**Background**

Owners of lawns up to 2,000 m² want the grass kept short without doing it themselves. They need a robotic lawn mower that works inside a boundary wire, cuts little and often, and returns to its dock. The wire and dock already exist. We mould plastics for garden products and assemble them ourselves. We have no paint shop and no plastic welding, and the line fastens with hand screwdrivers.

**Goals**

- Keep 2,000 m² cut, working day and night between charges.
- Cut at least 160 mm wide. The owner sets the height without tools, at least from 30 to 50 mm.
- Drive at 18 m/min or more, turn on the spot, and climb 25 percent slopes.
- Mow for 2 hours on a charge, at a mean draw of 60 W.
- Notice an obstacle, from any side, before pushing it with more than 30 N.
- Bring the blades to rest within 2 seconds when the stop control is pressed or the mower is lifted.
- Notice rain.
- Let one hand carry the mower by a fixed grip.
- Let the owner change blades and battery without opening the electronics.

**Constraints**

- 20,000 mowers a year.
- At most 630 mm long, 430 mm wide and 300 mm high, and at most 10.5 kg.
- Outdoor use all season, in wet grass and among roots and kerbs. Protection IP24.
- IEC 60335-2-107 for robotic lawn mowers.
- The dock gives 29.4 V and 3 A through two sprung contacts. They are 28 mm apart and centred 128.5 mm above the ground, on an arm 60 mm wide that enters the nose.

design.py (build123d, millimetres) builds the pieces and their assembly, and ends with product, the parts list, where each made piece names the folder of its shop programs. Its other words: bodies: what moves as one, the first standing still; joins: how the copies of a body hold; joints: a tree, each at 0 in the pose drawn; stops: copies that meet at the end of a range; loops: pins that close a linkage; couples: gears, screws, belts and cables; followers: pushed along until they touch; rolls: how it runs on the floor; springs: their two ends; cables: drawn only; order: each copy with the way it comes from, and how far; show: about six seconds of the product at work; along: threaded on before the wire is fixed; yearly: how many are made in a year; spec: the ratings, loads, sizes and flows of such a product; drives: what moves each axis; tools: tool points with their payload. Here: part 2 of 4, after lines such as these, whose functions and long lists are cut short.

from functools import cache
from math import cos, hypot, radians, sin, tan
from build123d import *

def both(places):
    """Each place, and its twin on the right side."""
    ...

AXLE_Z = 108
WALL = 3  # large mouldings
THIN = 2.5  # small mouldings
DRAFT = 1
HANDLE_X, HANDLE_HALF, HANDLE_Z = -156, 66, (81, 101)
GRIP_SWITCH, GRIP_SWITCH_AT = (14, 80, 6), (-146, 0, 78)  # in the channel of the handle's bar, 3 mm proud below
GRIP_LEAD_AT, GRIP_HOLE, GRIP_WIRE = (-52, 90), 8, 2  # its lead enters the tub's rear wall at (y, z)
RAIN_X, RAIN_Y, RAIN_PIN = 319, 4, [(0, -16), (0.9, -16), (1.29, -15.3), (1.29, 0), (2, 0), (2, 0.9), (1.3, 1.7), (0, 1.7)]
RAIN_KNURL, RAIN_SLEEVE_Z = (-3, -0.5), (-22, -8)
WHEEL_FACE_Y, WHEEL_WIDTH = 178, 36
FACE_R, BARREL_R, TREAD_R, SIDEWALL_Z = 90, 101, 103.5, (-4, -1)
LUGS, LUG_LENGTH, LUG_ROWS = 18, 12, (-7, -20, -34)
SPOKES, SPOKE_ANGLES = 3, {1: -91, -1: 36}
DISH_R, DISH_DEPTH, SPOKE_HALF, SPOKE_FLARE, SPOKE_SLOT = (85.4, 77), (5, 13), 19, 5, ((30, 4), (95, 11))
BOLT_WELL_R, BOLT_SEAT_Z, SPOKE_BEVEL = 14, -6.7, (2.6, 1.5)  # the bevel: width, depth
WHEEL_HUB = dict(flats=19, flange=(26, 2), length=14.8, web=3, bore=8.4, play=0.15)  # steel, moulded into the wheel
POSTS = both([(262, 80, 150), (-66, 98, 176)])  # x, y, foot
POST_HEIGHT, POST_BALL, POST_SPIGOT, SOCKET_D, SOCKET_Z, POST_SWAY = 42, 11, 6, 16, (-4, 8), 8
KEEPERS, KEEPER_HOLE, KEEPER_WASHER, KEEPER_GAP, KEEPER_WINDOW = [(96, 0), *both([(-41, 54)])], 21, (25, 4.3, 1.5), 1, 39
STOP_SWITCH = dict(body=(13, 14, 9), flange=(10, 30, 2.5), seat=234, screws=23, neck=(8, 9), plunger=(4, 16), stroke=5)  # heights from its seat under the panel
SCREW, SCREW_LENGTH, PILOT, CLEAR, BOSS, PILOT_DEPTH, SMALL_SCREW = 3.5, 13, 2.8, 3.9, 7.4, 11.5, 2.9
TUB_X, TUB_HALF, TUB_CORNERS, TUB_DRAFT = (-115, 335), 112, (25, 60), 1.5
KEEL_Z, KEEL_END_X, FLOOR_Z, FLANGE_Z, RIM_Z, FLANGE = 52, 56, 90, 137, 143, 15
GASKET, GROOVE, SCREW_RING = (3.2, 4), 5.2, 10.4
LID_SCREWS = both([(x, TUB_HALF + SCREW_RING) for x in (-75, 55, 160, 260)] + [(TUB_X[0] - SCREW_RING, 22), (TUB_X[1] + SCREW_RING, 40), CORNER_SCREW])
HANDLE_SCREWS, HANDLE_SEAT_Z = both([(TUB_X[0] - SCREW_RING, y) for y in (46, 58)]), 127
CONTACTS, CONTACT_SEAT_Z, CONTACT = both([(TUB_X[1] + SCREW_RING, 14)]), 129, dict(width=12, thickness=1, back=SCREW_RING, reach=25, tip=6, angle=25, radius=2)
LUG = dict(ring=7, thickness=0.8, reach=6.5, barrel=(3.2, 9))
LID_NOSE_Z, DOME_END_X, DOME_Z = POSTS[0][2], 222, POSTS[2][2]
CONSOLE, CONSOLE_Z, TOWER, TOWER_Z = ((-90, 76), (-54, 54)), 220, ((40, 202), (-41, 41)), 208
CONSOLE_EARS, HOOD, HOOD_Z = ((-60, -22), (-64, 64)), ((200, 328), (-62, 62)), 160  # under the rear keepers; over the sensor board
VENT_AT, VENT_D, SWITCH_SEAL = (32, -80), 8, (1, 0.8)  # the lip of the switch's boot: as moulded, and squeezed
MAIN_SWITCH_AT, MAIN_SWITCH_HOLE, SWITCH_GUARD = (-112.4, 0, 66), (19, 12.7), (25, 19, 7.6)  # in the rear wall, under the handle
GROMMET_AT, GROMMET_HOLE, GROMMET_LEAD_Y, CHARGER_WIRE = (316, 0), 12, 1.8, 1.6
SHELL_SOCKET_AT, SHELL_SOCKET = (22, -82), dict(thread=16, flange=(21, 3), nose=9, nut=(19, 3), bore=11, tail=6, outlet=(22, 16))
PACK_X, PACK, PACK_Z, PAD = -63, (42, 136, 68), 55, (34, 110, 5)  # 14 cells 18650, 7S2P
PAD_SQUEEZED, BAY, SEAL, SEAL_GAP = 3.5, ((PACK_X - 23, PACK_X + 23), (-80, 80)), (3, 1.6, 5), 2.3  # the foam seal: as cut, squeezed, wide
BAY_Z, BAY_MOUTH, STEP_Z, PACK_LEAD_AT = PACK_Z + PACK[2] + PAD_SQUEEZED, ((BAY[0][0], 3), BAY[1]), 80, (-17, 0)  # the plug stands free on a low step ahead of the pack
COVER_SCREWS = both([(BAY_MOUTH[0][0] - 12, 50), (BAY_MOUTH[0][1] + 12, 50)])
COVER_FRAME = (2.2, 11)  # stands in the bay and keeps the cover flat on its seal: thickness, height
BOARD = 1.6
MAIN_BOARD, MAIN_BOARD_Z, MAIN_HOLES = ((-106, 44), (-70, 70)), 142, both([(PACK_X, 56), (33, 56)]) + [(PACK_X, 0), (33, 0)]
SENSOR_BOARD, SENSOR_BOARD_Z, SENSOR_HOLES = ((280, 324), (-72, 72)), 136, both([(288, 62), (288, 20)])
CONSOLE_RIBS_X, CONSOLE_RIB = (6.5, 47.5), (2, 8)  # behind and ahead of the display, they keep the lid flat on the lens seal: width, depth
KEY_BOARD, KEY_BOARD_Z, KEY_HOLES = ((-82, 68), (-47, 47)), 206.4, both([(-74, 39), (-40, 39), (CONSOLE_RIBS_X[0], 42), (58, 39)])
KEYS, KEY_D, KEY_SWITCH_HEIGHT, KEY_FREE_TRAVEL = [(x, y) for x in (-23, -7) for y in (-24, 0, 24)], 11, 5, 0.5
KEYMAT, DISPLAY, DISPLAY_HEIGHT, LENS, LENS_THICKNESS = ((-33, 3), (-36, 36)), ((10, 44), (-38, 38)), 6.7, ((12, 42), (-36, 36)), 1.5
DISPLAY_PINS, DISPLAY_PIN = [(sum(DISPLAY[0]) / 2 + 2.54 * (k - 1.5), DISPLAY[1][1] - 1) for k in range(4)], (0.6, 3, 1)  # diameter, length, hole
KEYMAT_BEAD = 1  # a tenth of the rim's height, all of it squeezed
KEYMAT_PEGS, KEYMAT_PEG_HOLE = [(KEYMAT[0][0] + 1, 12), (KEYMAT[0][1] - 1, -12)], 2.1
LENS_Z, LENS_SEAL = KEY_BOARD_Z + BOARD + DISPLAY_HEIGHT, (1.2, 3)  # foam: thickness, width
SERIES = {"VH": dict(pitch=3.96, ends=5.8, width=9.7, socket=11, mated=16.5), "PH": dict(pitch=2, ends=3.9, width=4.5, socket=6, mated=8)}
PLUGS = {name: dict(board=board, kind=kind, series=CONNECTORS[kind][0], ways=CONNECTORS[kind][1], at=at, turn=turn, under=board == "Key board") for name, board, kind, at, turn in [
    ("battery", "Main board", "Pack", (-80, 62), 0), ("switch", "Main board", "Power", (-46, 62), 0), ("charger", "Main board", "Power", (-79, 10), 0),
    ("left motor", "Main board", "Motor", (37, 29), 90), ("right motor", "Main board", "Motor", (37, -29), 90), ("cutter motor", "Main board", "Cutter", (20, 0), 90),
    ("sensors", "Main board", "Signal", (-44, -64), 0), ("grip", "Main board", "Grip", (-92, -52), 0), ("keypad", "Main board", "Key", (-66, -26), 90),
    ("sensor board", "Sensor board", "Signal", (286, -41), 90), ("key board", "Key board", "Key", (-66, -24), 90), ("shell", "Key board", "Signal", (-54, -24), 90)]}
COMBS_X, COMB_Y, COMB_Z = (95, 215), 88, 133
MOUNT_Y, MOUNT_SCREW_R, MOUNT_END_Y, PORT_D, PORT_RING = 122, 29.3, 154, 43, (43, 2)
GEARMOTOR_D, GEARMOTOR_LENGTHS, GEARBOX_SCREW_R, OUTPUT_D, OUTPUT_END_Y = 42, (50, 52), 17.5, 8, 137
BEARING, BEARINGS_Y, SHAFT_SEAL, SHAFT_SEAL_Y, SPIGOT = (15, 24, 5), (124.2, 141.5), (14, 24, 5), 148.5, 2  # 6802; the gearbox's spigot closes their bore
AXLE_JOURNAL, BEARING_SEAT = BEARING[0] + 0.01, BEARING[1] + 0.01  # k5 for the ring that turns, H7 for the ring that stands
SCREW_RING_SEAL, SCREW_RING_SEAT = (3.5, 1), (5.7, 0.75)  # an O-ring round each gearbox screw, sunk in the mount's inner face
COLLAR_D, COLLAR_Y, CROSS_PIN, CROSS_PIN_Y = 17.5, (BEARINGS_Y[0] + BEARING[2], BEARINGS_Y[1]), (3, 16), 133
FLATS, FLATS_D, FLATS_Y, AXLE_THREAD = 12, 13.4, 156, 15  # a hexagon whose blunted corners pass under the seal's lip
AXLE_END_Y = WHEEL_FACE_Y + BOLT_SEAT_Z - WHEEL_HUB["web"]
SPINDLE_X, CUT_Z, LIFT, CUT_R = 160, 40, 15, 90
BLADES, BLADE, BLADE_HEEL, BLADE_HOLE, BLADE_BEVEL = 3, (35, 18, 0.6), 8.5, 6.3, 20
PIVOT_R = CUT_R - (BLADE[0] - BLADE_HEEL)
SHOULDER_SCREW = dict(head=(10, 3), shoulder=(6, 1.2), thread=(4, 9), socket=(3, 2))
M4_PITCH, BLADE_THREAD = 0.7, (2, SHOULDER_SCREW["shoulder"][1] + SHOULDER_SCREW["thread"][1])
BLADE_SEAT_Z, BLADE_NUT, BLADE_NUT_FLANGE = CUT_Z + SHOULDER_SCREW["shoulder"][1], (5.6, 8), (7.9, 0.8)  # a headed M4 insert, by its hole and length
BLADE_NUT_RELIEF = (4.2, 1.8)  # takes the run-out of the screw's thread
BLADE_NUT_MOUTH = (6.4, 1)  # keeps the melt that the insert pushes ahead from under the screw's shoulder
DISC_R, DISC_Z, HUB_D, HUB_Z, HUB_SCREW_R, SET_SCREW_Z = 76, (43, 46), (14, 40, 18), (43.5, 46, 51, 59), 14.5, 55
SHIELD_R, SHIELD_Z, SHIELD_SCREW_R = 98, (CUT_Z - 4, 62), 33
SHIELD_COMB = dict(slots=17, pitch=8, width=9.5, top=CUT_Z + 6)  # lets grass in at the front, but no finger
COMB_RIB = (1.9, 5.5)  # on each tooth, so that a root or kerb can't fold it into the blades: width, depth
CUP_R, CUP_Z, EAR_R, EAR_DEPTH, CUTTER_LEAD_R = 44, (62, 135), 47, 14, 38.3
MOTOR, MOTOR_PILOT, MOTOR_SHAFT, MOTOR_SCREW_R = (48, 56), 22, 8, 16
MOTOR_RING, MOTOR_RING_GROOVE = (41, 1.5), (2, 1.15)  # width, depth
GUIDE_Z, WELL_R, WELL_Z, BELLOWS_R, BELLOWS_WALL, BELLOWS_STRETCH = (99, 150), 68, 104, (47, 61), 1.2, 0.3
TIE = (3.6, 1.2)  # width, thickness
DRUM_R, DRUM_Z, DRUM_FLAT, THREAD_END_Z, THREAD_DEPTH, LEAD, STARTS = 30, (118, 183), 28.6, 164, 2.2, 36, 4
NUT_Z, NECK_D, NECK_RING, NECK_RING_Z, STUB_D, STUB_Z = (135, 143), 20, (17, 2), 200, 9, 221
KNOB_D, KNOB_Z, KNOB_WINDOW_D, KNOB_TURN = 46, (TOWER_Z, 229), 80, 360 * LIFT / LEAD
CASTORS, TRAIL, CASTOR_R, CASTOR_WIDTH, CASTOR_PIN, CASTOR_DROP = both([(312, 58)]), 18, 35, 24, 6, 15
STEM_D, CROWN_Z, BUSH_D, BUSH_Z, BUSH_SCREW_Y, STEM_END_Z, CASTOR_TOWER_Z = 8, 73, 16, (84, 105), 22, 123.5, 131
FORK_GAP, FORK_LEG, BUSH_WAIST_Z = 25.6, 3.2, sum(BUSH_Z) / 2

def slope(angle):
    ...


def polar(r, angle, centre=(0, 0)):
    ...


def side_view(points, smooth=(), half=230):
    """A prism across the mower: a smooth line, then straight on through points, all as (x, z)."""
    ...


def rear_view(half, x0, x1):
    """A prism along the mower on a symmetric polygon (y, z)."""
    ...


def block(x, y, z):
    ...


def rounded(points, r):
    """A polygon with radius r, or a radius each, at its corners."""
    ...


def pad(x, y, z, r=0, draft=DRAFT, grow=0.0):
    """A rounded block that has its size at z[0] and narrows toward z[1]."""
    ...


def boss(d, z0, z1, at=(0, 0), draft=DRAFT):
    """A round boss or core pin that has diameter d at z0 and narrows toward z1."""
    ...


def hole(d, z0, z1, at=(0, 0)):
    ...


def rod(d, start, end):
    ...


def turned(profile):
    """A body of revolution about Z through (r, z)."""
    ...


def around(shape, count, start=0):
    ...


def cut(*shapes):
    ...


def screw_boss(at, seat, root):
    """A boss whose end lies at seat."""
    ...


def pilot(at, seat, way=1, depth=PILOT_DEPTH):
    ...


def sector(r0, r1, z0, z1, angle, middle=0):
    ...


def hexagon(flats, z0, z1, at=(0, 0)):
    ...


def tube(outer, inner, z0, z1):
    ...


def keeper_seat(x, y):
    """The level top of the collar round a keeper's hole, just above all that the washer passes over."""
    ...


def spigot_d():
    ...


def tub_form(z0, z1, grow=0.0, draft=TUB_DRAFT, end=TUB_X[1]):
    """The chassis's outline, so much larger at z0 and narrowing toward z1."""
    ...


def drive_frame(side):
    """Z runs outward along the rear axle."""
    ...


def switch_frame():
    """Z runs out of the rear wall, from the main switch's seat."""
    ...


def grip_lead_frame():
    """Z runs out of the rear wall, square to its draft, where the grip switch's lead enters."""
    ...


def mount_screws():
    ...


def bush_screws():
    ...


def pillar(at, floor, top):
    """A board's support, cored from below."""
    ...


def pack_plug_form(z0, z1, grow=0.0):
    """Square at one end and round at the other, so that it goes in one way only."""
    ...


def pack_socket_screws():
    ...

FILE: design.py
def comb(x, y):
    """A rib on the side wall whose slot holds the cables."""
    return pad((x - 0.8, x + 0.8), (y * 0.9, y / COMB_Y * (TUB_HALF - 2)), (FLANGE_Z, FLOOR_Z + 1), draft=-0.5) - pad((x - 3, x + 3), (y - 2.5, y + 2.5), (COMB_Z - 3, FLANGE_Z + 1), draft=-DRAFT)


def bay_forms(wall, foot):
    """The pack's bay and the low step ahead of it; with wall, their outside."""
    step_grow = (BAY_Z - STEP_Z) * slope(DRAFT) + 0.5
    return [pad(*BAY, (BAY_Z + wall, foot), 4, -DRAFT, wall), pad(*BAY_MOUTH, (STEP_Z + wall, foot), 4, -DRAFT, wall + step_grow)]


def make_tub():
    spindle, deck_z, well = Pos(SPINDLE_X, 0), FLANGE_Z + WALL, WELL_Z + WALL
    pillars = [pillar(at, BAY_Z if at[0] == PACK_X else KEEL_Z, MAIN_BOARD_Z) for at in MAIN_HOLES] + [pillar(at, FLOOR_Z, SENSOR_BOARD_Z) for at in SENSOR_HOLES]
    hanging = [(at, HANDLE_SEAT_Z, PILOT_DEPTH) for at in HANDLE_SCREWS] + [(at, CONTACT_SEAT_Z, 9.5) for at in CONTACTS]
    with BuildPart() as tub:
        add([tub_form(FLANGE_Z, FLOOR_Z), tub_form(FLANGE_Z, KEEL_Z, end=KEEL_END_X), tub_form(FLANGE_Z, deck_z, FLANGE, 0), tub_form(deck_z, RIM_Z, GROOVE + 1.8, 0)])
        add([drive_frame(side) * shape for side in (1, -1) for shape in [boss(PORT_D + 9, MOUNT_Y, TUB_HALF - 3, draft=-DRAFT)] + [screw_boss(at, MOUNT_Y, TUB_HALF - 3) for at in mount_screws()]])
        cut([tub_form(FLANGE_Z, FLOOR_Z + WALL, -WALL), tub_form(FLANGE_Z, KEEL_Z + WALL, -WALL, end=KEEL_END_X), tub_form(RIM_Z, FLANGE_Z, 6 * slope(TUB_DRAFT) - WALL)])
        cut(tub_form(deck_z, RIM_Z + 1, GROOVE, 0) - tub_form(deck_z, RIM_Z + 1, 0, 0))
        # Battery bay, open below
        add([*bay_forms(WALL, KEEL_Z + 1), *(screw_boss(at, KEEL_Z + PILOT_DEPTH + 2, KEEL_Z + 1) for at in COVER_SCREWS)])
        # Cutter well, and the guide with its three keyways
        add(spindle * turned([(0, FLOOR_Z + 1), (WELL_R + 7, FLOOR_Z + 1), (WELL_R + 2.4, well), (0, well)]))
        cut(spindle * turned([(0, FLOOR_Z - 1), (WELL_R + 4.4, FLOOR_Z - 1), (WELL_R, WELL_Z), (0, WELL_Z)]))
        add(spindle * turned([(0, GUIDE_Z[0]), (BELLOWS_R[0], GUIDE_Z[0]), (BELLOWS_R[0] + 0.1, WELL_Z), (CUP_R + 3.2, well), (CUP_R + 2.7, GUIDE_Z[1]), (0, GUIDE_Z[1])]))
        rib = Solid.make_loft([Wire.make_polygon([(CUP_R + 1, -t, z), (x, -t, z), (x, t, z), (CUP_R + 1, t, z)]) for x, t, z in ((WELL_R, 1.1, well - 1), (CUP_R + 5, 0.7, GUIDE_Z[1] - 12))])
        add([spindle * s for s in around(pad((CUP_R, EAR_R + 7.4), (-7, 7), (well - 1, GUIDE_Z[1]), 3, 0.6), 3) + around(rib, 3, 40) + around(rib, 3, 80)])
        cut([spindle * s for s in [boss(2 * CUP_R, GUIDE_Z[0] - 1, GUIDE_Z[1] + 1, draft=-0.5)]
             + around(pad((CUP_R - 8, EAR_R + 4), (-4, 4), (CUP_Z[1] - EAR_DEPTH - LIFT, GUIDE_Z[1] + 1), 2, -0.5), 3)])
        # Closed towers for the castors, pillars for the boards, floor ribs and screw bosses
        add([boss(BUSH_D + 4.6, CASTOR_TOWER_Z + THIN, FLOOR_Z + 1, at, -0.5) for at in CASTORS] + [screw_boss(at, FLOOR_Z + PILOT_DEPTH + 2, FLOOR_Z + 1) for at in bush_screws()])
        add([solid for solid, _ in pillars] + [pad((x - 1, x + 1), (-TUB_HALF + 3, TUB_HALF - 3), (FLOOR_Z + 1, FLOOR_Z + 10)) for x in (72, 250)])
        add([comb(*at) for at in both([(x, COMB_Y) for x in COMBS_X])])
        add([shape for at in LID_SCREWS for shape in (screw_boss(at, RIM_Z, deck_z - 1), screw_boss(at, RIM_Z - PILOT_DEPTH - 2, deck_z - 1))] + [screw_boss(at, z, FLANGE_Z + 1) for at, z, _ in hanging])
        add([pad((x, TUB_X[0] + 1.5), (y - 1, y + 1), (HANDLE_SEAT_Z, FLANGE_Z + 1), draft=-0.5) for x, y in HANDLE_SCREWS])
        cut([*bay_forms(0, KEEL_Z - 1), Pos(PACK_LEAD_AT) * pack_plug_form(STEP_Z - 1, STEP_Z + 5, 0.25)])
        cut([boss(BUSH_D + 0.1, FLOOR_Z - 1, CASTOR_TOWER_Z, at, 0.5) for at in CASTORS] + [core for _, core in pillars])
        cut([pilot(at, RIM_Z, -1) for at in LID_SCREWS] + [pilot(at, z, 1, depth) for at, z, depth in hanging] + [pilot(at, KEEL_Z) for at in COVER_SCREWS] + [pilot(at, FLOOR_Z) for at in bush_screws()])
        add([pad((PACK_X + side * (PACK[0] / 2 + 0.1), PACK_X + side * 25), (y - 1, y + 1), (BAY_Z + 1, BAY_Z - 40), draft=0.5) for side in (1, -1) for y in (-45, 0, 45)])
        add([pad((x - 1, x + 1), (side * (PACK[1] / 2 + 0.1), side * 82), (BAY_Z + 1, BAY_Z - 40), draft=0.5) for side in (1, -1) for x in (PACK_X - 13, PACK_X + 13)])
        add([boss(6, STEP_Z - 7, STEP_Z + 1, at, -0.5) for at in pack_socket_screws()])
        cut([boss(0.8 * SMALL_SCREW, STEP_Z + WALL + 0.3, STEP_Z + WALL - 8, at, 0.5) for at in pack_socket_screws()])
        cut(hole(VENT_D, KEEL_Z - 1, KEEL_Z + WALL + 1, VENT_AT), hole(GROMMET_HOLE, FLOOR_Z - 1, FLOOR_Z + WALL + 1, GROMMET_AT))
        # The main switch's claws grip a sunk seat, inside a guard
        guard, opening = ([(-size / 2, size / 2) for size in sizes[:2]] for sizes in (SWITCH_GUARD, MAIN_SWITCH_HOLE))
        add(switch_frame() * pad(*guard, (-1, SWITCH_GUARD[2]), 2, DRAFT, 2.3))
        cut(switch_frame() * pad(*guard, (0, SWITCH_GUARD[2] + 1), 2, -DRAFT), switch_frame() * block(*opening, (-WALL - 1, 1)), grip_lead_frame() * hole(GRIP_HOLE, -WALL - 1, 1))
        # Motor ports, each with the seat of an O-ring
        cut([drive_frame(side) * shape for side in (1, -1) for shape in [boss(PORT_D, MOUNT_Y, TUB_HALF - 8, draft=0.5), hole(PORT_D + 5, MOUNT_Y - 1.6, MOUNT_Y + 1)] + [pilot(at, MOUNT_Y, -1) for at in mount_screws()]])
    return tub.part


def make_gasket():
    floor, side = FLANGE_Z + WALL, (GROOVE - GASKET[0]) / 2
    with BuildPart() as gasket:
        add(tub_form(floor, floor + GASKET[1], side + GASKET[0], 3))
        cut(tub_form(floor - 1, floor + GASKET[1] + 1, side, -3))
    return gasket.part


def make_lid():
    top, board, knob = RIM_Z + WALL, KEY_BOARD_Z + BOARD, Pos(SPINDLE_X, 0)
    forms = lambda wall, foot: [tub_form(foot, LID_NOSE_Z - wall, -wall, 2), tub_form(foot, DOME_Z - wall, -wall, 2, DOME_END_X),
                                pad(*CONSOLE, (DOME_Z - 5, CONSOLE_Z - wall), 12, 2, -wall), pad(*TOWER, (DOME_Z - 5, TOWER_Z - wall), 39, 2, -wall),
                                pad(*CONSOLE_EARS, (DOME_Z - 5, CONSOLE_Z - wall), 12, 2, -wall), pad(*HOOD, (LID_NOSE_Z - 5, HOOD_Z - wall), 12, 2, -wall)]
    keepers = [pillar((x, y), (TOWER_Z if x > CONSOLE[0][1] else CONSOLE_Z) - WALL, keeper_seat(x, y) + KEEPER_GAP) for x, y in KEEPERS]
    with BuildPart() as lid:
        add([tub_form(RIM_Z, top, FLANGE, 0), *forms(0, RIM_Z)])
        cut(forms(WALL, RIM_Z - 1))
        r = spigot_d() / 2
        add([Pos(x, y, z) * turned([(0, -1), (r, -1), (r, POST_SPIGOT - 1), (r - 0.6, POST_SPIGOT), (0, POST_SPIGOT)]) for x, y, z in POSTS])
        cut([boss(6, z - WALL - 1, z + POST_SPIGOT - 2, (x, y)) for x, y, z in POSTS])
        add([pad((x - 1, x + 1), (-TUB_HALF + 3, TUB_HALF - 3), (DOME_Z - 2, DOME_Z - 9)) - block((x - 2, x + 2), (-half, half), (0, DOME_Z)) for x, half in ((0, 52), (110, 39))])
        add([solid for solid, _ in keepers])
        cut([core for _, core in keepers])
        # Bearing of the height drum, the stop of its knob, and a tick for each 5 mm
        add([knob * boss(NECK_D + 5, DRUM_Z[1] + 0.4, TOWER_Z - 1, draft=-0.5), knob * sector(15, 18, TOWER_Z - 1, TOWER_Z + 3, 180 - KNOB_TURN, 180)])
        cut(knob * boss(NECK_D + 0.2, TOWER_Z + 0.1, DRUM_Z[1], draft=-0.5))
        cut([knob * block((KNOB_D / 2 + 2, KNOB_D / 2 + 8), (-0.6, 0.6), (TOWER_Z - 0.5, TOWER_Z + 1)).rotate(Axis.Z, k * KNOB_TURN / 3) for k in range(-3, 4)])
        # Console
        add([screw_boss(at, board, CONSOLE_Z - 1) for at in KEY_HOLES])
        (wide, deep), reach = CONSOLE_RIB, CONSOLE[1][1] - WALL
        add([pad((x - wide / 2, x + wide / 2), (-reach, reach), (CONSOLE_Z - 1, CONSOLE_Z - WALL - deep), draft=0.5) for x in CONSOLE_RIBS_X])
        cut([pilot(at, board, 1, 9.5) for at in KEY_HOLES] + [hole(KEY_D + 0.6, CONSOLE_Z - 4, CONSOLE_Z + 1, at) for at in KEYS])
        add(pad(*LENS, (LENS_Z + 0.2, CONSOLE_Z - 1), 4, 0, 1.7) - pad(*LENS, (LENS_Z, CONSOLE_Z), 4, 0, 0.2))
        cut(pad(*LENS, (CONSOLE_Z - 4, CONSOLE_Z + 1), 4, 0, -LENS_SEAL[1]))
        cut([hole(CLEAR, RIM_Z - 1, top + 1, at) for at in LID_SCREWS] + [hole(SHELL_SOCKET["thread"] + 0.2, DOME_Z - WALL - 1, DOME_Z + 1, SHELL_SOCKET_AT)])
    return lid.part


def make_handle():
    (low, high), x1, bar = HANDLE_Z, TUB_X[0] - 2.4, 20
    towers = [((HANDLE_SCREWS[0][0] - 8, x1), (side * 38, side * HANDLE_HALF)) for side in (1, -1)]
    with BuildPart() as handle:
        for wall, foot, mode in ((0, low, Mode.ADD), (THIN, low - 1, Mode.SUBTRACT)):
            grip = pad((HANDLE_X, x1 + 30), (-HANDLE_HALF, HANDLE_HALF), (foot, high - wall), 16, 2, -wall) & block((HANDLE_X, x1 - 6), (-100, 100), (0, 200))
            grip = grip - pad((HANDLE_X + bar, x1 + 30), (bar - HANDLE_HALF, HANDLE_HALF - bar), (foot - 1, high + 1), 4, -2, wall)
            add([grip, *(pad(*t, (foot, HANDLE_SEAT_Z - wall), 3, DRAFT, -wall) for t in towers)], mode=mode)
        cut([hole(CLEAR, HANDLE_SEAT_Z - 4, HANDLE_SEAT_Z + 1, at) for at in HANDLE_SCREWS])
        # Ribs back the grip switch, two cross walls close its pocket above the lead, and a slot lets the lead out toward the tub
        middle, back, (lead_y, lead_z) = GRIP_SWITCH_AT[0], GRIP_SWITCH_AT[2] + GRIP_SWITCH[2], GRIP_LEAD_AT
        add([pad((HANDLE_X + 1.5, HANDLE_X + bar - 1.5), (y - 0.7, y + 0.7), (back, high - 1), draft=-0.5) for y in range(-28, 29, 14)])
        end = GRIP_SWITCH[1] / 2 + 0.4
        add([pad((HANDLE_X + 1.5, HANDLE_X + bar - 1.5), (side * end, side * (end + 1.4)), (back - 0.7, high - 1), draft=-0.5) for side in (1, -1)])
        add(pad((middle - 0.7, middle + 0.7), (-GRIP_SWITCH[1] / 2, GRIP_SWITCH[1] / 2), (back, high - 1), draft=-0.5))
        cut(block((x1 - 5, x1 + 1), (lead_y - 2, lead_y + 2), (low - 1, lead_z + 2)))
        cut(side_view([(HANDLE_X - 1, low), (HANDLE_X + 0.6, low), (HANDLE_X + 0.6 + (high - low) * slope(2), high), (HANDLE_X - 1, high)], half=0.8))  # seam in the middle of the bar
    return handle.part


def make_battery_cover():
    face, top = KEEL_Z - SEAL[1], KEEL_Z + COVER_FRAME[1]
    with BuildPart() as cover:
        add(pad((BAY_MOUTH[0][0] - 18, BAY_MOUTH[0][1] + 18), (BAY[1][0] - 12, BAY[1][1] + 12), (face - THIN, face), 10, 0))
        add([hole(BOSS, face - 1, KEEL_Z, at) for at in COVER_SCREWS])
        add(pad(*BAY_MOUTH, (face - 1, PACK_Z - PAD_SQUEEZED), 4, 0, SEAL_GAP - 0.1))
        add(pad(*BAY_MOUTH, (face, top), 4, DRAFT, 1.3) - pad(*BAY_MOUTH, (face, top + 1), 4, -0.5, 1.3 - COVER_FRAME[0]))
        cut([hole(CLEAR, face - 4, KEEL_Z + 1, at) for at in COVER_SCREWS])
    return cover.part


def make_battery_seal():
    with BuildPart() as seal:
        add(pad(*BAY_MOUTH, (0, SEAL[0]), 4, 0, SEAL_GAP + SEAL[2]))
        cut(pad(*BAY_MOUTH, (-1, SEAL[0] + 1), 4, 0, SEAL_GAP))
    return seal.part


def make_battery_pad():
    with BuildPart() as foam:
        with BuildSketch():
            RectangleRounded(*PAD[:2], 4)
        extrude(amount=PAD[2])
    return foam.part


def make_contact():
    """Its tail lies against the tub's wall, so that it cannot turn about its screw."""
    c = CONTACT
    t, r, knee = c["thickness"], c["radius"], (c["reach"], -c["radius"])
    inner, outer = (polar(radius, 90 - c["angle"], knee) for radius in (r, r + t))
    tips = [polar(c["tip"], -c["angle"], p) for p in (inner, outer)]
    with BuildPart() as contact:
        with BuildSketch(Plane.XZ):
            with BuildLine():
                Polyline((c["reach"], 0), (-c["back"], 0), (-c["back"], t), (c["reach"], t))
                RadiusArc((c["reach"], t), outer, r + t)
                Polyline(outer, tips[1], tips[0], inner)
                RadiusArc(inner, (c["reach"], 0), -r)
            make_face()
        extrude(amount=c["width"] / 2, both=True)
        cut(hole(CLEAR, -1, 2))
    return contact.part


def make_board(outline_xy, holes):
    with BuildPart() as board:
        add(pad(*outline_xy, (0, BOARD), 3, 0))
        cut([hole(CLEAR, -1, 3, at) for at in holes])
    return board.part


def make_main_board():
    pitch = SERIES["VH"]["pitch"]
    with BuildPart() as board:
        add(make_board(MAIN_BOARD, MAIN_HOLES))
        for plug in (plug for plug in PLUGS.values() if plug["series"] == "VH"):  # holes for the large sockets' pins and pegs
            first = (1 - plug["ways"]) * pitch / 2
            holes = [hole(1.7, -1, 3, (first + k * pitch, 0)) for k in range(plug["ways"])] + [hole(1.4, -1, 3, (first - 1.5, 3.4))]
            cut([Pos(plug["at"]) * Rot(0, 0, plug["turn"]) * h for h in holes])
    return board.part


def make_sensor_board():
    return make_board(SENSOR_BOARD, SENSOR_HOLES)


def make_key_board():
    with BuildPart() as board:
        add(make_board(KEY_BOARD, KEY_HOLES))
        cut([hole(KEYMAT_PEG_HOLE, -1, 3, at) for at in KEYMAT_PEGS] + [hole(DISPLAY_PIN[2], -1, 3, at) for at in DISPLAY_PINS])
    return board.part


def make_keymat():
    board, roof = KEY_BOARD_Z + BOARD, CONSOLE_Z - WALL
    with BuildPart() as mat:
        add(pad(*KEYMAT, (board, roof), 4, 2))
        add(pad(*KEYMAT, (roof - 0.5, roof + KEYMAT_BEAD), 4, 2, -0.4) - pad(*KEYMAT, (roof - 1, roof + 2), 4, -2, -2.2))
        add([boss(KEY_D, roof, CONSOLE_Z + 2, at, 2) for at in KEYS])
        cut(pad(*KEYMAT, (board - 1, roof - 1), 4, 2, -2), [boss(KEY_D - 2.6, roof - 2, CONSOLE_Z, at, 2) for at in KEYS])
        add([boss(3.6, board + KEY_SWITCH_HEIGHT + KEY_FREE_TRAVEL, CONSOLE_Z + 1, at, -DRAFT) for at in KEYS])
        add([boss(KEYMAT_PEG_HOLE - 0.2, board, board - 2.5, at, 2) for at in KEYMAT_PEGS])
    return mat.part


def make_grommet():
    """One of two halves that close round the finished leads. Its neck is larger than the tub's hole, and its grooves are smaller than the leads."""
    r = GROMMET_HOLE / 2 + 0.3
    with BuildPart() as grommet:
        add(turned([(0, 2), (r + 1, 2), (r + 2, 0), (r, 0), (r, -WALL), (r + 0.8, -WALL), (r - 1.2, -WALL - 2.5), (0, -WALL - 2.5)]))
        split(bisect_by=Plane.YZ, keep=Keep.TOP)
        cut([hole(CHARGER_WIRE - 0.2, -WALL - 3, 3, at) for at in both([(0, GROMMET_LEAD_Y)])])
    return grommet.part


def make_lens_seal():
    with BuildPart() as seal:
        add(pad(*LENS, (0, LENS_SEAL[0]), 4, 0))
        cut(pad(*LENS, (-1, 2), 4, 0, -LENS_SEAL[1]))
    return seal.part


def make_lens():
    with BuildPart() as lens:
        add(pad(*LENS, (0, LENS_THICKNESS), 4, 0))
    return lens.part


# ---------------------------------------------------------------- Rear wheels and their drives

def make_motor_mount_casting():
    cored, face, inner, outer = BEARING[1] / 2 - 0.4, MOUNT_Y + WALL, BEARINGS_Y[1] + BEARING[2] - 0.3, SHAFT_SEAL_Y + 0.3
    with BuildPart() as casting:
        with BuildSketch(Plane.XY.offset(MOUNT_Y)):
            Circle(PORT_D / 2 + 5)
            RectangleRounded(*[2 * mount_screws()[0][0] + 10] * 2, 5)
        extrude(amount=WALL)
        add(boss(BEARING[1] + 4.4, MOUNT_END_Y, face - 1, draft=-0.7))
        rib = Solid.make_loft([Wire.make_polygon([(13, -t, z), (x, -t, z), (x, t, z), (13, t, z)]) for x, t, z in ((25, 1.1, face - 1), (15, 0.8, face + 15))])
        add(around(rib, 4))
        cut(turned([(0, MOUNT_Y), (cored + 0.9, MOUNT_Y), (cored, MOUNT_Y + 0.9), (cored - 0.35, inner), (cored - 1.2, inner), (cored - 1.3, outer), (cored - 0.15, outer),
                    (cored, MOUNT_END_Y - 0.9), (cored + 0.9, MOUNT_END_Y), (0, MOUNT_END_Y)]))
        cut([hole(CLEAR, MOUNT_Y - 1, face + 1, at) for at in mount_screws()] + [hole(3.3, MOUNT_Y - 1, face + 1, at) for at in gearbox_screws()])
        cut([hole(SCREW_RING_SEAT[0], MOUNT_Y - 1, MOUNT_Y + SCREW_RING_SEAT[1], at) for at in gearbox_screws()])
    return casting.part


def make_motor_mount():
    with BuildPart() as mount:
        add(make_motor_mount_casting())
        cut(hole(BEARING_SEAT, MOUNT_Y - 1, BEARINGS_Y[1] + BEARING[2]), hole(BEARING_SEAT, SHAFT_SEAL_Y, MOUNT_END_Y + 1))
    return mount.part


def gearbox_screws():
    return [polar(GEARBOX_SCREW_R, 45 + 90 * k) for k in range(4)]


def drilled(d, mouth, floor):
    """A hole that ends in the point of a 140 degree drill."""
    way = 1 if floor > mouth else -1
    return turned([(0, mouth), (d / 2, mouth), (d / 2, floor), (0, floor + way * d / 2 * slope(20))])


def axle_profile():
    """From the collar outward each diameter is smaller than the one before, so that a bearing passes clear of the seal's track, and the lip clear of the hexagon."""
    r, collar, track, tip = AXLE_JOURNAL / 2, COLLAR_D / 2, SHAFT_SEAL[0] / 2, FLATS_D / 2
    start, end = BEARINGS_Y[0], BEARINGS_Y[1] + BEARING[2]
    return [(r - 0.5, start), (r, start + 0.5), (r, COLLAR_Y[0]), (collar, COLLAR_Y[0]), (collar, COLLAR_Y[1]), (r, COLLAR_Y[1]), (r, end), (track, end + 1.2),
            (track, FLATS_Y - 1.5), (tip, FLATS_Y - 0.5), (tip, AXLE_END_Y - 1), (tip - 1, AXLE_END_Y)]


def make_axle():
    start = BEARINGS_Y[0]
    with BuildPart() as axle:
        add(turned([(0, start), *axle_profile(), (0, AXLE_END_Y)]))
        cut(hole(COLLAR_D, FLATS_Y, AXLE_END_Y + 1) - hexagon(FLATS, FLATS_Y - 1, AXLE_END_Y + 2))
        cut(hole(OUTPUT_D, start, OUTPUT_END_Y + 1), drilled(OUTPUT_D - 0.2, start, OUTPUT_END_Y + 2))
        cut(hole(8, AXLE_END_Y, AXLE_END_Y - AXLE_THREAD), drilled(6.8, AXLE_END_Y, AXLE_END_Y - AXLE_THREAD - 3))  # M8
        cut(rod(CROSS_PIN[0], (-10, 0, CROSS_PIN_Y), (10, 0, CROSS_PIN_Y)))
    return axle.part


def make_wheel_hub():
    """The wheel bolt clamps its web to the axle's end, steel on steel. At 8.5 N m its outer hexagon presses the wheel with 11 MPa."""
    h, (flange, thick) = WHEEL_HUB, WHEEL_HUB["flange"]
    back = BOLT_SEAT_Z - h["length"]
    with BuildPart() as hub:
        add([hexagon(h["flats"], back, BOLT_SEAT_Z), hole(flange, back, back + thick)])
        cut(hexagon(FLATS + h["play"], back - 1, BOLT_SEAT_Z - h["web"]), hole(h["bore"], back, BOLT_SEAT_Z + 1))
    return hub.part


def pocket_outlines(grow, z=0.0):
    """A dish between two spokes and the slot in a spoke, so much larger."""
    way, ((s0, w0), (s1, w1)) = 180 / SPOKES - SPOKE_FLARE, SPOKE_SLOT
    tip = (SPOKE_HALF - 0.5 - grow) / sin(radians(way))
    dish = rounded([(tip, 0), polar(170, -way, (tip, 0)), polar(170, way, (tip, 0))], [22.5 + grow, 0, 0])
    slot = rounded([(s0 - grow, -w0 - grow), (s1, -w1 - grow), (s1, w1 + grow), (s0 - grow, w0 + grow)], [2.2 + grow, 0, 0, 2.2 + grow])
    return Pos(0, 0, z) * dish, Pos(0, 0, z) * slot


def wheel_pockets(wall=0.0):
    """The dishes and slots, with their bevels; with wall, their backs."""
    (r0, r1), (step, depth), (wide, deep) = (r + wall for r in DISH_R), (z + wall for z in DISH_DEPTH), SPOKE_BEVEL
    steps = turned([(0, 1), (r0 + 0.2, 1), (r0 - 1, -step), (r1, -step), (r1 - 2, -depth), (0, -depth)])
    pockets = [Location((0, 0, 2), (180, 0, 0)) * Solid.extrude_taper(face, (0, 0, depth + 3), taper) for face, taper in zip(pocket_outlines(wall), (14, 5))]
    if not wall:
        bevels = zip(pocket_outlines(-0.6 * wide, -1.6 * deep), pocket_outlines(2 * wide, deep))
        pockets = [pocket + Solid.make_loft([face.outer_wire() for face in faces], ruled=True) for pocket, faces in zip(pockets, bevels)]
    dish, slot = (pocket & steps for pocket in pockets)
    return around(dish, SPOKES, 180 / SPOKES) + around(slot, SPOKES)


@cache
def wheel_forms():
    back, ledge, (flange, thick) = -WHEEL_WIDTH, SIDEWALL_Z[0], WHEEL_HUB["flange"]
    hub = BOLT_SEAT_Z - WHEEL_HUB["length"] + thick
    with BuildPart() as outside:
        add(turned([(0, back), (BARREL_R, back), (BARREL_R - 0.6, ledge), (FACE_R, ledge), (FACE_R - 0.3, -0.8), (FACE_R - 1.1, 0), (BOLT_WELL_R + 0.6, 0), (BOLT_WELL_R, BOLT_SEAT_Z), (0, BOLT_SEAT_Z)]))
        cut(wheel_pockets())
    with BuildPart() as inside:
        add(turned([(0, back - 1), (BARREL_R - THIN, back - 1), (BARREL_R - THIN - 0.6, ledge - THIN), (FACE_R - 3.5, ledge - THIN), (FACE_R - 3.8, -THIN), (BOLT_WELL_R + THIN + 0.4, -THIN),
                    (BOLT_WELL_R + THIN, BOLT_SEAT_Z - THIN), (0, BOLT_SEAT_Z - THIN)]))
        cut(wheel_pockets(THIN), boss(flange + 0.4, hub, BOLT_SEAT_Z, draft=-DRAFT))
        cut(around(pad((8, BARREL_R), (-0.8, 0.8), (hub + 0.5, 0), draft=-0.5), SPOKES, 180 / SPOKES))
        add(hexagon(WHEEL_HUB["flats"], hub - 1, BOLT_SEAT_Z + 1))
    return outside.part, inside.part


def make_wheel():
    outside, inside = wheel_forms()
    with BuildPart() as wheel:
        add(outside)
        cut(inside)
    return wheel.part


def make_tyre():
    (ledge, face), (outer, middle, inner) = SIDEWALL_Z, LUG_ROWS
    with BuildPart() as tyre:
        add(turned([(FACE_R, ledge), (BARREL_R - 0.6, ledge), (BARREL_R, -WHEEL_WIDTH), (TREAD_R - 0.3, -WHEEL_WIDTH), (TREAD_R, middle), (TREAD_R - 0.3, face - 1.5), (TREAD_R - 1.8, face), (FACE_R + 0.4, face)]))
        for end, start in ((outer, 0), (inner, 180 / LUGS)):
            sections = [Wire.make_polygon([(TREAD_R - 1.5, -w, z), (r, 1.5 - w, z), (r, w - 1.5, z), (TREAD_R - 1.5, w, z)])
                        for z, r, w in ((middle, AXLE_Z - 0.1, LUG_LENGTH / 2), (end, AXLE_Z - 0.4, LUG_LENGTH / 2 - 1))]
            add(around(Solid.make_loft(sections, ruled=True), LUGS, start))
    return tyre.part


# ---------------------------------------------------------------- Cutter and its height

def ears():
    return [polar(EAR_R, 120 * k) for k in range(3)]


def shield_screws():
    return [polar(SHIELD_SCREW_R, 120 * k) for k in range(3)]


def motor_screws():
    return [polar(MOTOR_SCREW_R, 45 + 90 * k) for k in range(4)]


def hub_screws():
    return [polar(HUB_SCREW_R, 60 + 120 * k) for k in range(3)]


def pivots():
    return [polar(PIVOT_R, 360 * k / BLADES) for k in range(BLADES)]


def make_motor_cup():
    (low, top), floor = CUP_Z, CUP_Z[0] + WALL
    with BuildPart() as cup:
        add([boss(2 * CUP_R, top, low, draft=0.5), *around(pad((CUP_R - 2, EAR_R + 3.7), (-3.8, 3.8), (top, top - EAR_DEPTH), 2, 0.5), 3)])
        cut(boss(2 * (CUP_R - THIN), top + 1, floor, draft=0.5))
        add([screw_boss(at, low + PILOT_DEPTH + 2, floor - 1) for at in shield_screws()])
        cut([pilot(at, top, -1) for at in ears()] + [pilot(at, low) for at in shield_screws()])
        middle, (wide, deep) = sum(MOTOR_RING), MOTOR_RING_GROOVE
        cut(tube(middle + wide, middle - wide, floor - deep, floor + 1))
        cut([hole(MOTOR_PILOT + 0.2, low - 1, floor + 1)] + [hole(4.4, low - 1, floor + 1, at) for at in motor_screws()])
    return cup.part

def thread(z0, z1):
    """The drum's four-start thread between two heights; a crest points along X at the middle of the nut."""
    root, crest, pitch = DRUM_R, DRUM_R + THREAD_DEPTH, 360 / STARTS
    flank = THREAD_DEPTH * slope(30) * 360 / LEAD
    half, start, edges = (pitch / 2 - flank) / 2, (z0 - sum(NUT_Z) / 2) * 360 / LEAD, []
    corners = [(crest, -half), (crest, half), (root, half + flank), (root, pitch - half - flank), (crest, pitch - half)]
    for k in range(STARTS):
        for (ra, a), (rb, b) in zip(corners, corners[1:]):
            edges.append(Edge.make_three_point_arc(*[(*polar(r, angle + start + k * pitch), z0) for r, angle in ((ra, a), ((ra + rb) / 2, (a + b) / 2), (rb, b))]))
    return Solid.extrude_linear_with_rotation(Face(Wire(edges)), (0, 0, z0), (0, 0, z1 - z0), (z1 - z0) * 360 / LEAD)


def stub(foot, play=0.0):
    """The drum's end, with two flats for the knob."""
    return boss(STUB_D + play, STUB_Z, foot, draft=-0.7) & pad((-6, 6), (-3.4, 3.4), (STUB_Z, foot), draft=-0.7, grow=play / 2)


def make_height_drum():
    (low, top), neck, groove = DRUM_Z, NECK_D / 2, NECK_RING[0] / 2
    flats = lambda x, z: Solid.extrude(Face(Wire.make_polygon([(x, 0, z), (x - 1, 40, z), (1 - x, 40, z), (-x, 0, z), (1 - x, -40, z), (x - 1, -40, z)])), (0, 0, 200))
    with BuildPart() as drum:
        add(thread(low, THREAD_END_Z))
        add(turned([(0, THREAD_END_Z), (DRUM_R - 0.2, THREAD_END_Z), (DRUM_R - 0.2, top - 2), (neck, top), (neck, NECK_RING_Z - 1.4), (groove, NECK_RING_Z - 1.4), (groove, NECK_RING_Z + 1.4), (neck, NECK_RING_Z + 1.4),
                    (neck, TOWER_Z - 0.8), (neck - 0.8, TOWER_Z + 0.1), (0, TOWER_Z + 0.1)]))
        add(stub(TOWER_Z))
        add(flats(DRUM_FLAT, low - 1), mode=Mode.INTERSECT)  # flats at the mould's parting
        cut(boss(2 * DRUM_R - 3.2, low - 1, top - THIN - 1.2, draft=0.5) & pad((1.9 - DRUM_FLAT, DRUM_FLAT - 1.9), (-40, 40), (low - 1, top), draft=0.5))
        cut(boss(13.4, top - THIN - 2, TOWER_Z - THIN), pilot((0, 0), STUB_Z, -1))
    return drum.part


def make_height_nut():
    (low, top), bore = NUT_Z, DRUM_R + THREAD_DEPTH + 0.25
    with BuildPart() as nut:
        with BuildSketch(Plane.XY.offset(low)):
            Circle(CUP_R - 0.2)
            with PolarLocations(EAR_R - 2, 3):
                RectangleRounded(11.4, 7.4, 2)
        extrude(amount=THIN)
        add(boss(2 * bore + 4, low + 1, top))
        cut(turned([(0, low - 1), (bore + 0.2, low - 1), (bore + 0.1, (low + top) / 2), (bore + 0.2, top + 1), (0, top + 1)]))
        flank = THREAD_DEPTH * slope(30)
        tip = (LEAD / STARTS - 2 * flank) / 4 - 0.1
        section = [(bore + 1, tip + flank), (bore, tip + flank), (bore - THREAD_DEPTH, tip)]
        section += [(r, -z) for r, z in section[::-1]]
        tooth = Solid.make_loft([Wire.make_polygon([(*polar(r, 180 / STARTS + a), (low + top) / 2 + z + a * LEAD / 360) for r, z in section]) for a in (-8, 0, 8)])
        add(around(tooth, STARTS))  # one short tooth in each start of the thread
        cut([hole(CLEAR, low - 1, top, at) for at in ears()])
        cut(pad((-CUP_R - 5, 2.7 - CUTTER_LEAD_R), (-2.7, 2.7), (low - 1, top), 2.6, 0))  # open notch for the motor's lead
    return nut.part


def make_height_knob():
    (low, top), r = KNOB_Z, KNOB_D / 2
    with BuildPart() as knob:
        add(turned([(0, low), (r, low), (r - 0.8, top - 1.5), (r - 2.3, top), (0, top)]))
        cut(turned([(0, low - 1), (r - THIN, low - 1), (r - THIN - 0.8, top - THIN), (0, top - THIN)]))
        add([boss(STUB_D + 4, low + 0.1, top - 1, draft=-DRAFT), *around(pad((r - 2, r + 1), (-1.1, 1.1), (low, top - 3), draft=DRAFT), 12, 15)])
        add([pad((r - 2, r + 1.8), (-1.2, 1.2), (low, top - 0.5), draft=DRAFT)])  # pointer
        add([pad((6, r - 2), (-0.8, 0.8), (low + 0.4, top - 1), draft=-0.5).rotate(Axis.Z, side * (90 - KNOB_TURN / 2 - 3)) for side in (1, -1)])  # meet the lid's stop
        add(pad((15.5, 17.5), (-3.4, 3.4), (low + 0.5, top - 1), draft=-0.5))  # and brace each other
        cut(stub(low - 1, 0.1), hole(CLEAR, STUB_Z - 1, top), boss(8.6, top + 1, STUB_Z + THIN))
    return knob.part


def bellows_line():
    inner, outer, low, top = BELLOWS_R[0] - BELLOWS_STRETCH, BELLOWS_R[1], SHIELD_Z[1], WELL_Z
    fold, cuff = (top - low - 12) / 4, CUP_R - (CUP_Z[1] - low) * slope(0.5) - BELLOWS_STRETCH  # the cuff grips the foot of the cup
    return [(cuff, low), (cuff, low + 5.5), (outer, low + 6 + fold), (inner + 1.5, low + 6 + 2 * fold), (outer, low + 6 + 3 * fold), (inner, top - 5.5), (inner, top)]


def make_bellows():
    with BuildPart() as bellows:
        add(turned(bellows_line() + [(r + 2 * BELLOWS_WALL, z) for r, z in bellows_line()[::-1]]))
    return bellows.part


@cache
def shield_forms():
    """Its rim reaches below the blades at every cutting height."""
    (low, top), r, comb, (wide, deep) = SHIELD_Z, SHIELD_R, SHIELD_COMB, COMB_RIB
    with BuildPart() as rib:
        add(pad((r - 7, r + deep), (-wide / 2, wide / 2), (low, top), draft=0.5))
        add(side_view([(r - 7, low), (r + deep, low), (r + deep, top - 8.5), (r - 7, top - 3)]), mode=Mode.INTERSECT)
    with BuildPart() as outside:
        add(turned([(0, low), (r, low), (r - 0.4, top - 8.5), (r - 9, top), (0, top)]))
        add([rib.part.rotate(Axis.Z, comb["pitch"] * (k - comb["slots"] / 2)) for k in range(1, comb["slots"])])
    with BuildPart() as inside:
        add(turned([(0, low - 1), (r - THIN, low - 1), (r - THIN - 0.4, top - 9.5), (r - 10, top - THIN), (21.5, top - THIN), (21.5, top + 1), (0, top + 1)]))
        add([hole(CLEAR, top - 4, top + 1, at) for at in shield_screws()])
        slot = pad((r - 8, r + 3), (-comb["width"] / 2, comb["width"] / 2), (low - 1, comb["top"]), draft=3)
        add([slot.rotate(Axis.Z, comb["pitch"] * (k - (comb["slots"] - 1) / 2)) for k in range(comb["slots"])])
    return outside.part, inside.part


def make_shield():
    outside, inside = shield_forms()
    with BuildPart() as shield:
        add(outside)
        cut(inside)
    return shield.part


def make_hub_casting():
    (pilot_d, flange, body), (z0, z1, z2, z3) = HUB_D, HUB_Z
    with BuildPart() as casting:
        add(turned([(0, z0), (pilot_d / 2 - 0.1, z0), (pilot_d / 2, z1), (flange / 2, z1), (flange / 2 - 0.2, z2), (body / 2 + 0.8, z2), (body / 2, z2 + 0.8), (body / 2 - 0.25, z3), (0, z3)]))
        cut(boss(MOTOR_SHAFT - 0.6, z3 + 1, z0 - 1))
    return casting.part


def make_hub():
    with BuildPart() as hub:
        add(make_hub_casting())
        cut(hole(MOTOR_SHAFT, HUB_Z[0] - 1, HUB_Z[3] + 1), [hole(4, HUB_Z[1] - 1, HUB_Z[2] + 1, at) for at in hub_screws()], rod(4, (0, 0, SET_SCREW_Z), (12, 0, SET_SCREW_Z)))  # M4
    return hub.part


def make_disc():
    (low, top), seat, (nut, long) = DISC_Z, BLADE_SEAT_Z, BLADE_NUT
    with BuildPart() as disc:
        add(turned([(HUB_D[0] / 2 + 0.1, low), (DISC_R, low), (DISC_R - 0.2, top + 4), (DISC_R - 2, top + 4), (DISC_R - 2.2, top), (HUB_D[0] / 2 + 0.1, top)]))
        add([shape for at in pivots() for shape in (boss(13, low + 1, seat, at), boss(13, top - 1, seat + long, at))])
        add(around(pad((HUB_D[1] / 2 + 3, DISC_R - 1), (-0.9, 0.9), (top - 1, top + 3)), 6, 30))
        cut([hole(nut, seat - 1, seat + long + 1, at) for at in pivots()] + [hole(4.4, low - 1, top + 1, at) for at in hub_screws()])
        cut([hole(BLADE_NUT_MOUTH[0], seat - 1, seat + BLADE_NUT_MOUTH[1], at) for at in pivots()])
    return disc.part


def make_blade():
    length, width, t = BLADE
    edge = width / 2 - t / slope(BLADE_BEVEL)
    with BuildPart() as blade:
        with BuildSketch(Plane.YZ.offset(-BLADE_HEEL)):
            Polygon((-width / 2, 0), (width / 2, 0), (edge, t), (-edge, t), align=None)
        extrude(amount=length)
        add(pad((-BLADE_HEEL, length - BLADE_HEEL), (-width / 2, width / 2), (-1, 1), 1, 0), mode=Mode.INTERSECT)
        cut(hole(BLADE_HOLE, -1, 1))
    return blade.part


def blade_screw_profile(shank):
    (head, high), (shoulder, step), (_, length) = (SHOULDER_SCREW[k] for k in ("head", "shoulder", "thread"))
    return [(0, -high), (head / 2 - 0.6, -high), (head / 2, 0.6 - high), (head / 2, 0), (shoulder / 2, 0), (shoulder / 2, step), (shank / 2, step), (shank / 2, step + length), (0, step + length)]


def make_blade_screw():
    (_, high), (flats, deep), (d, _) = (SHOULDER_SCREW[k] for k in ("head", "socket", "thread"))
    with BuildPart() as screw:
        add(turned(blade_screw_profile(d - 0.65 * M4_PITCH)))
        add(hole(d, *BLADE_THREAD))
        cut(hexagon(flats, -high - 1, deep - high))
    return screw.part


# ---------------------------------------------------------------- Castors

def make_castor_fork():
    top, outer = CROWN_Z + WALL, FORK_GAP / 2 + FORK_LEG
    with BuildPart() as fork:
        with BuildSketch(Plane.XZ):
            with Locations((-TRAIL, CASTOR_R)):
                Circle(8)
            Polygon((-TRAIL - 9.5, top), (-TRAIL - 8, CASTOR_R), polar(8, -35, (-TRAIL, CASTOR_R)), (10, CROWN_Z - 8), (10.3, top), align=None)
        extrude(amount=30, both=True)
        add(rear_view([(outer - 0.1, 20), (outer + 0.4, top)], -40, 20), mode=Mode.INTERSECT)
        cut(rear_view([(FORK_GAP / 2 + 0.15, 20), (FORK_GAP / 2 - 0.35, CROWN_Z)], -40, 20))
        add(boss(STEM_D + 6.4, top - 1, BUSH_Z[0]))
        cut(hole(STEM_D - 0.06, CROWN_Z - 1, BUSH_Z[0] + 1), rod(CASTOR_PIN + 0.1, (-TRAIL, -30, CASTOR_R), (-TRAIL, 30, CASTOR_R)))
    return fork.part


def make_castor_wheel():
    r, w, bore = CASTOR_R, CASTOR_WIDTH / 2, CASTOR_PIN / 2 + 0.08
    with BuildPart() as wheel:
        with BuildSketch(Plane.XZ):
            with BuildLine() as half:
                tread = ThreePointArc((r, 0), (r - 0.6, w * 0.55), (r - 2, w))
                Polyline(tread @ 1, (r - 3.6, w), (r - 3.8, 1.2), (bore + 2.7, 1.2), (bore + 2.4, w + 0.4), (bore + 0.14, w + 0.4), (bore, 0), (r, 0))
            make_face()
            mirror(about=Plane.XZ)
        revolve(axis=Axis.Z)
        add([rib for side in (1, -1) for rib in around(pad((bore + 1.5, r - 3), (-0.8, 0.8), (0, side * w * 0.5)), 6)])
    return wheel.part


def make_castor_bush():
    (low, top), bore, r = BUSH_Z, STEM_D / 2 + 0.06, BUSH_D / 2
    with BuildPart() as bush:
        with BuildSketch(Plane.XY.offset(FLOOR_Z - WALL)):
            SlotCenterToCenter(2 * BUSH_SCREW_Y, 12, rotation=90)
            Circle(r + 2.5)
        extrude(amount=WALL)
        add(turned([(0, low), (r - 1, low), (r - 0.9, FLOOR_Z - 1), (r - 0.05, FLOOR_Z - 1), (r - 0.2, top - 1), (r - 1, top), (0, top)]))
        cut([boss(2 * bore, BUSH_WAIST_Z, end, draft=-0.6) for end in (low - 1, top + 1)], [hole(CLEAR, low, top, (0, side * BUSH_SCREW_Y)) for side in (1, -1)])
    return bush.part


def headed_pin(d, head, length):
    """Profile of a pin whose head bears on z = 0."""
    return [(0, -2.5), (head / 2 - 0.6, -2.5), (head / 2, -1.9), (head / 2, 0), (d / 2, 0), (d / 2, length - 0.5), (d / 2 - 0.5, length), (0, length)]


STEM_KNURL = (1, BUSH_Z[0] - CROWN_Z - 1)  # in the fork
STEM_PROFILE, STEM_GROOVE = headed_pin(STEM_D, 12, STEM_END_Z - CROWN_Z), (7, BUSH_Z[1] + CASTOR_DROP - CROWN_Z, 0.95)  # DIN 6799 7
PIN_PROFILE, PIN_GROOVE = headed_pin(CASTOR_PIN, 10, FORK_GAP + 2 * FORK_LEG + 3.6), (5, FORK_GAP + 2 * FORK_LEG + 0.4, 0.75)  # DIN 6799 5


def make_grooved_pin(profile, groove):
    d, z, wide = groove
    with BuildPart() as pin:
        add(turned(profile))
        cut(tube(20, d, z, z + wide))
    return pin.part


def make_castor_stem():
    return make_grooved_pin(STEM_PROFILE, STEM_GROOVE)


def make_castor_pin():
    return make_grooved_pin(PIN_PROFILE, PIN_GROOVE)


# ---------------------------------------------------------------- Bought parts

def make_tapping_screw(length=SCREW_LENGTH, d=SCREW):
    with BuildPart() as screw:
        add(turned([(0, -length), (0.1 * d, -length), (d / 2, 0.8 * d - length), (d / 2, 0), (0.945 * d, 0), (0.945 * d, 0.48 * d), (0.63 * d, 0.83 * d), (0, 0.83 * d)]))
        cut(around(block((-d / 2, d / 2), (-0.4, 0.4), (0.4 * d, d)), 4)[:2])
    return screw.part


def make_pan_screw(length):
    with BuildPart() as screw:
        add(turned([(0, -length), (1.55, -length), (2, 0.5 - length), (2, 0), (4, 0), (4, 1.4), (2.45, 3.1), (0, 3.1)]))
        cut(around(block((-2, 2), (-0.45, 0.45), (1.3, 4)), 4)[:2])
    return screw.part


def make_cap_screw():
    with BuildPart() as screw:
        add(turned([(0, -8), (1.15, -8), (1.5, -7.6), (1.5, 0), (2.75, 0), (2.75, 2.7), (2.5, 3), (0, 3)]))
        cut(hexagon(2.5, 1.4, 4))
    return screw.part


def make_wheel_bolt():
    with BuildPart() as bolt:
        add(hexagon(13, 0, 5.3) & turned([(0, 0), (6.5, 0), (7.6, 0.8), (7.6, 4.5), (6.5, 5.3), (0, 5.3)]))
        add(turned([(0, -16), (3.4, -16), (4, -15.4), (4, 0), (0, 0)]))
    return bolt.part


def make_set_screw():
    with BuildPart() as screw:
        add(turned([(0, -5), (1.55, -5), (2, -4.5), (2, 0), (0, 0)]))
        cut(hexagon(2, -2, 1))
    return screw.part


def make_blade_nut():
    """Melted into the disc from above; the blade screw's shoulder bears on its lower end."""
    (d, long), (flange, thick) = BLADE_NUT, BLADE_NUT_FLANGE
    with BuildPart() as nut:
        add([hole(d + 0.06, 0, long), hole(flange, long, long + thick)])  # without the knurl, which lies in the disc's plastic
        cut(hole(4, -1, long + 2), hole(BLADE_NUT_RELIEF[0], -1, BLADE_NUT_RELIEF[1]))
    return nut.part


def make_ring(outer, inner, height):
    with BuildPart() as ring_:
        add(tube(outer, inner, 0, height))
    return ring_.part


def make_pin(d, length):
    with BuildPart() as pin:
        add(hole(d, 0, length))
    return pin.part


def make_spring_pin(d, length):
    with BuildPart() as pin:
        add(tube(d + 0.04, 0.6 * d, 0, length))
        cut(block((0, d), (-0.15, 0.15), (-1, length + 1)))
    return pin.part


def make_rain_sleeve():
    (low, top), (r, _) = RAIN_SLEEVE_Z, RAIN_PIN[2]
    with BuildPart() as sleeve:
        add(turned([(0, low), (1.2, low), (1.2, low + 4), (r + 0.5, low + 5), (r + 0.5, top), (r - 0.03, top), (r - 0.03, low + 5.5), (0, low + 5.5)]))
    return sleeve.part


def make_clip(groove, outer, thickness):
    with BuildPart() as clip:
        add(tube(outer, groove, 0, thickness))
        cut(block((0, outer), (-0.42 * groove, 0.42 * groove), (-1, 2)))
    return clip.part


def make_o_ring(bore, cord):
    with BuildPart() as ring_:
        Torus((bore + cord) / 2, cord / 2)
    return ring_.part


def make_shaft_seal():
    bore, outer, wide = (SHAFT_SEAL[0] - 0.4) / 2, SHAFT_SEAL[1] / 2 + 0.15, SHAFT_SEAL[2]
    with BuildPart() as seal:
        add(turned([(outer, 0), (outer, wide), (bore + 0.8, wide), (bore, 1.5), (bore + 0.6, 0.6), (bore + 1.6, 0.6), (bore + 1.8, wide - 1.4), (outer - 1.4, wide - 1.4), (outer - 1.4, 0)]))
    return seal.part


def make_gearmotor():
    r, joint = GEARMOTOR_D / 2, MOUNT_Y - GEARMOTOR_LENGTHS[1]
    end, spigot = joint - GEARMOTOR_LENGTHS[0], BEARING[1] / 2 - 0.05
    with BuildPart() as case:
        add(turned([(0, end), (r - 3, end), (r - 1.5, end + 1.5), (r - 1.5, end + 10), (r - 0.5, end + 10), (r - 0.5, joint - 3), (r - 2, joint - 3), (r - 2, joint), (r, joint), (r, MOUNT_Y), (spigot, MOUNT_Y), (spigot, MOUNT_Y + SPIGOT), (spigot - 1.6, MOUNT_Y + SPIGOT),
                    (spigot - 1.6, MOUNT_Y + 0.5), (0, MOUNT_Y + 0.5)]))
        cut(hole(OUTPUT_D + 0.06, MOUNT_Y - 20, MOUNT_Y + 3), [hole(3, MOUNT_Y - 8, MOUNT_Y + 1, at) for at in gearbox_screws()])
    return case.part


def make_gearmotor_shaft():
    with BuildPart() as shaft:
        add(hole(OUTPUT_D - 0.02, MOUNT_Y - 19.9, OUTPUT_END_Y))
        cut(rod(CROSS_PIN[0], (-10, 0, CROSS_PIN_Y), (10, 0, CROSS_PIN_Y)))
    return shaft.part


def make_cutter_motor():
    (d, high), face = MOTOR, CUP_Z[0] + WALL
    with BuildPart() as case:
        add(turned([(0, face - 2), (MOTOR_PILOT / 2, face - 2), (MOTOR_PILOT / 2, face), (d / 2, face), (d / 2, face + 10), (d / 2 - 0.6, face + 10), (d / 2 - 0.6, face + high - 2), (d / 2 - 2.6, face + high), (0, face + high)]))
        cut(hole(MOTOR_SHAFT + 0.06, face - 3, face + high - 6), [hole(4, face - 1, face + 8, at) for at in motor_screws()])
    return case.part


def make_cutter_rotor():
    with BuildPart() as shaft:
        add(hole(MOTOR_SHAFT - 0.02, HUB_Z[0] + 0.5, CUP_Z[0] + WALL + MOTOR[1] - 6.1))
        cut(block((MOTOR_SHAFT / 2 - 0.5, 6), (-5, 5), (SET_SCREW_Z - 3, SET_SCREW_Z + 3)))
    return shaft.part


def make_battery():
    with BuildPart() as pack:
        Box(*PACK, align=(Align.CENTER, Align.CENTER, Align.MIN))
        fillet(pack.edges().filter_by(Axis.X), 9)
    return pack.part


def make_main_switch():
    long, wide = MAIN_SWITCH_HOLE
    with BuildPart() as switch:
        add([block((-long / 2, long / 2), (-wide / 2, wide / 2), (-11, 0)), block((-10.5, 10.5), (-7.5, 7.5), (0, 2)), *(block((x - 0.4, x + 0.4), (-2.4, 2.4), (-17.1, -11)) for x in (-3.5, 3.5))])
        add(side_view([(-8.3, 2), (8.3, 2), (8.3, 5.1), (-8.3, 3.1)], half=5))
    return switch.part


def make_cable_tie(cuff):
    (wide, thick), r = TIE, cuff + 2 * BELLOWS_WALL - 0.1
    with BuildPart() as tie:
        add([tube(2 * (r + thick), 2 * r, 0, wide), block((r + 0.5, r + 4.5), (-3, 3), (0, wide))])
    return tie.part


def make_switch_seal():
    """A closed boot over rocker and bezel; its lip is the gasket under the bezel."""
    long, wide = ((-size / 2, size / 2) for size in MAIN_SWITCH_HOLE)
    lip, bezel = SWITCH_SEAL
    with BuildPart() as seal:
        add([pad(long, wide, (0, bezel + 2.8), 0.4, 0, 2.2), pad(long, wide, (bezel + 2.8, bezel + 6.2), 1.5, 4)])
        cut(block(long, wide, (-1, 2)), block((-10.5, 10.5), (-7.5, 7.5), (lip, bezel + 2)), block((-8.5, 8.5), (-5.3, 5.3), (lip, bezel + 5.4)))
    return seal.part


def make_stop_switch():
    s = STOP_SWITCH
    with BuildPart() as switch:
        add([pad((-x / 2, x / 2), (-y / 2, y / 2), (-z, 0), 2, 0) for x, y, z in (s["body"], s["flange"])] + [hole(s["neck"][0], 0, s["neck"][1])])
        cut(hole(s["plunger"][0] + 0.06, 0, s["plunger"][1]), [hole(SMALL_SCREW + 0.3, -s["flange"][2], 0, at) for at in both([(0, s["screws"] / 2)])])
    return switch.part


def make_stop_plunger():
    d, tip = STOP_SWITCH["plunger"]
    with BuildPart() as plunger:
        add(hole(d, STOP_SWITCH["stroke"], tip))
    return plunger.part


def make_grip_switch():
    """A rubber profile whose lip grips the pocket in the handle's bar all round."""
    wide, long, high = GRIP_SWITCH
    with BuildPart() as switch:
        add(pad((-wide / 2, wide / 2), (-long / 2, long / 2), (0, high), 2, 0))
        add(pad((-wide / 2, wide / 2), (-long / 2, long / 2), (high - 0.8, high), 0, 0, 0.7))
    return switch.part


def make_grip_seal():
    """Sits on the grip switch's lead, in the tub's rear wall, whose outer face is z = 0."""
    r = GRIP_HOLE / 2 + 0.3
    with BuildPart() as seal:
        add(turned([(0, 2), (r + 1, 2), (r + 2, 0), (r, 0), (r, -WALL), (r + 0.8, -WALL), (r - 1.2, -WALL - 2.5), (0, -WALL - 2.5)]))
        cut(hole(GRIP_WIRE - 0.2, -WALL - 3, 3))
    return seal.part


def make_lug():
    ring_d, t, reach, (barrel, long) = (LUG[k] for k in ("ring", "thickness", "reach", "barrel"))
    with BuildPart() as lug:
        add([hole(ring_d, 0, t), block((0, reach), (-barrel / 2 + 0.2, barrel / 2 - 0.2), (0, t)), hole(barrel, 0, long, (reach, 0))])
        cut(hole(SCREW + 0.2, -1, 2))
    return lug.part
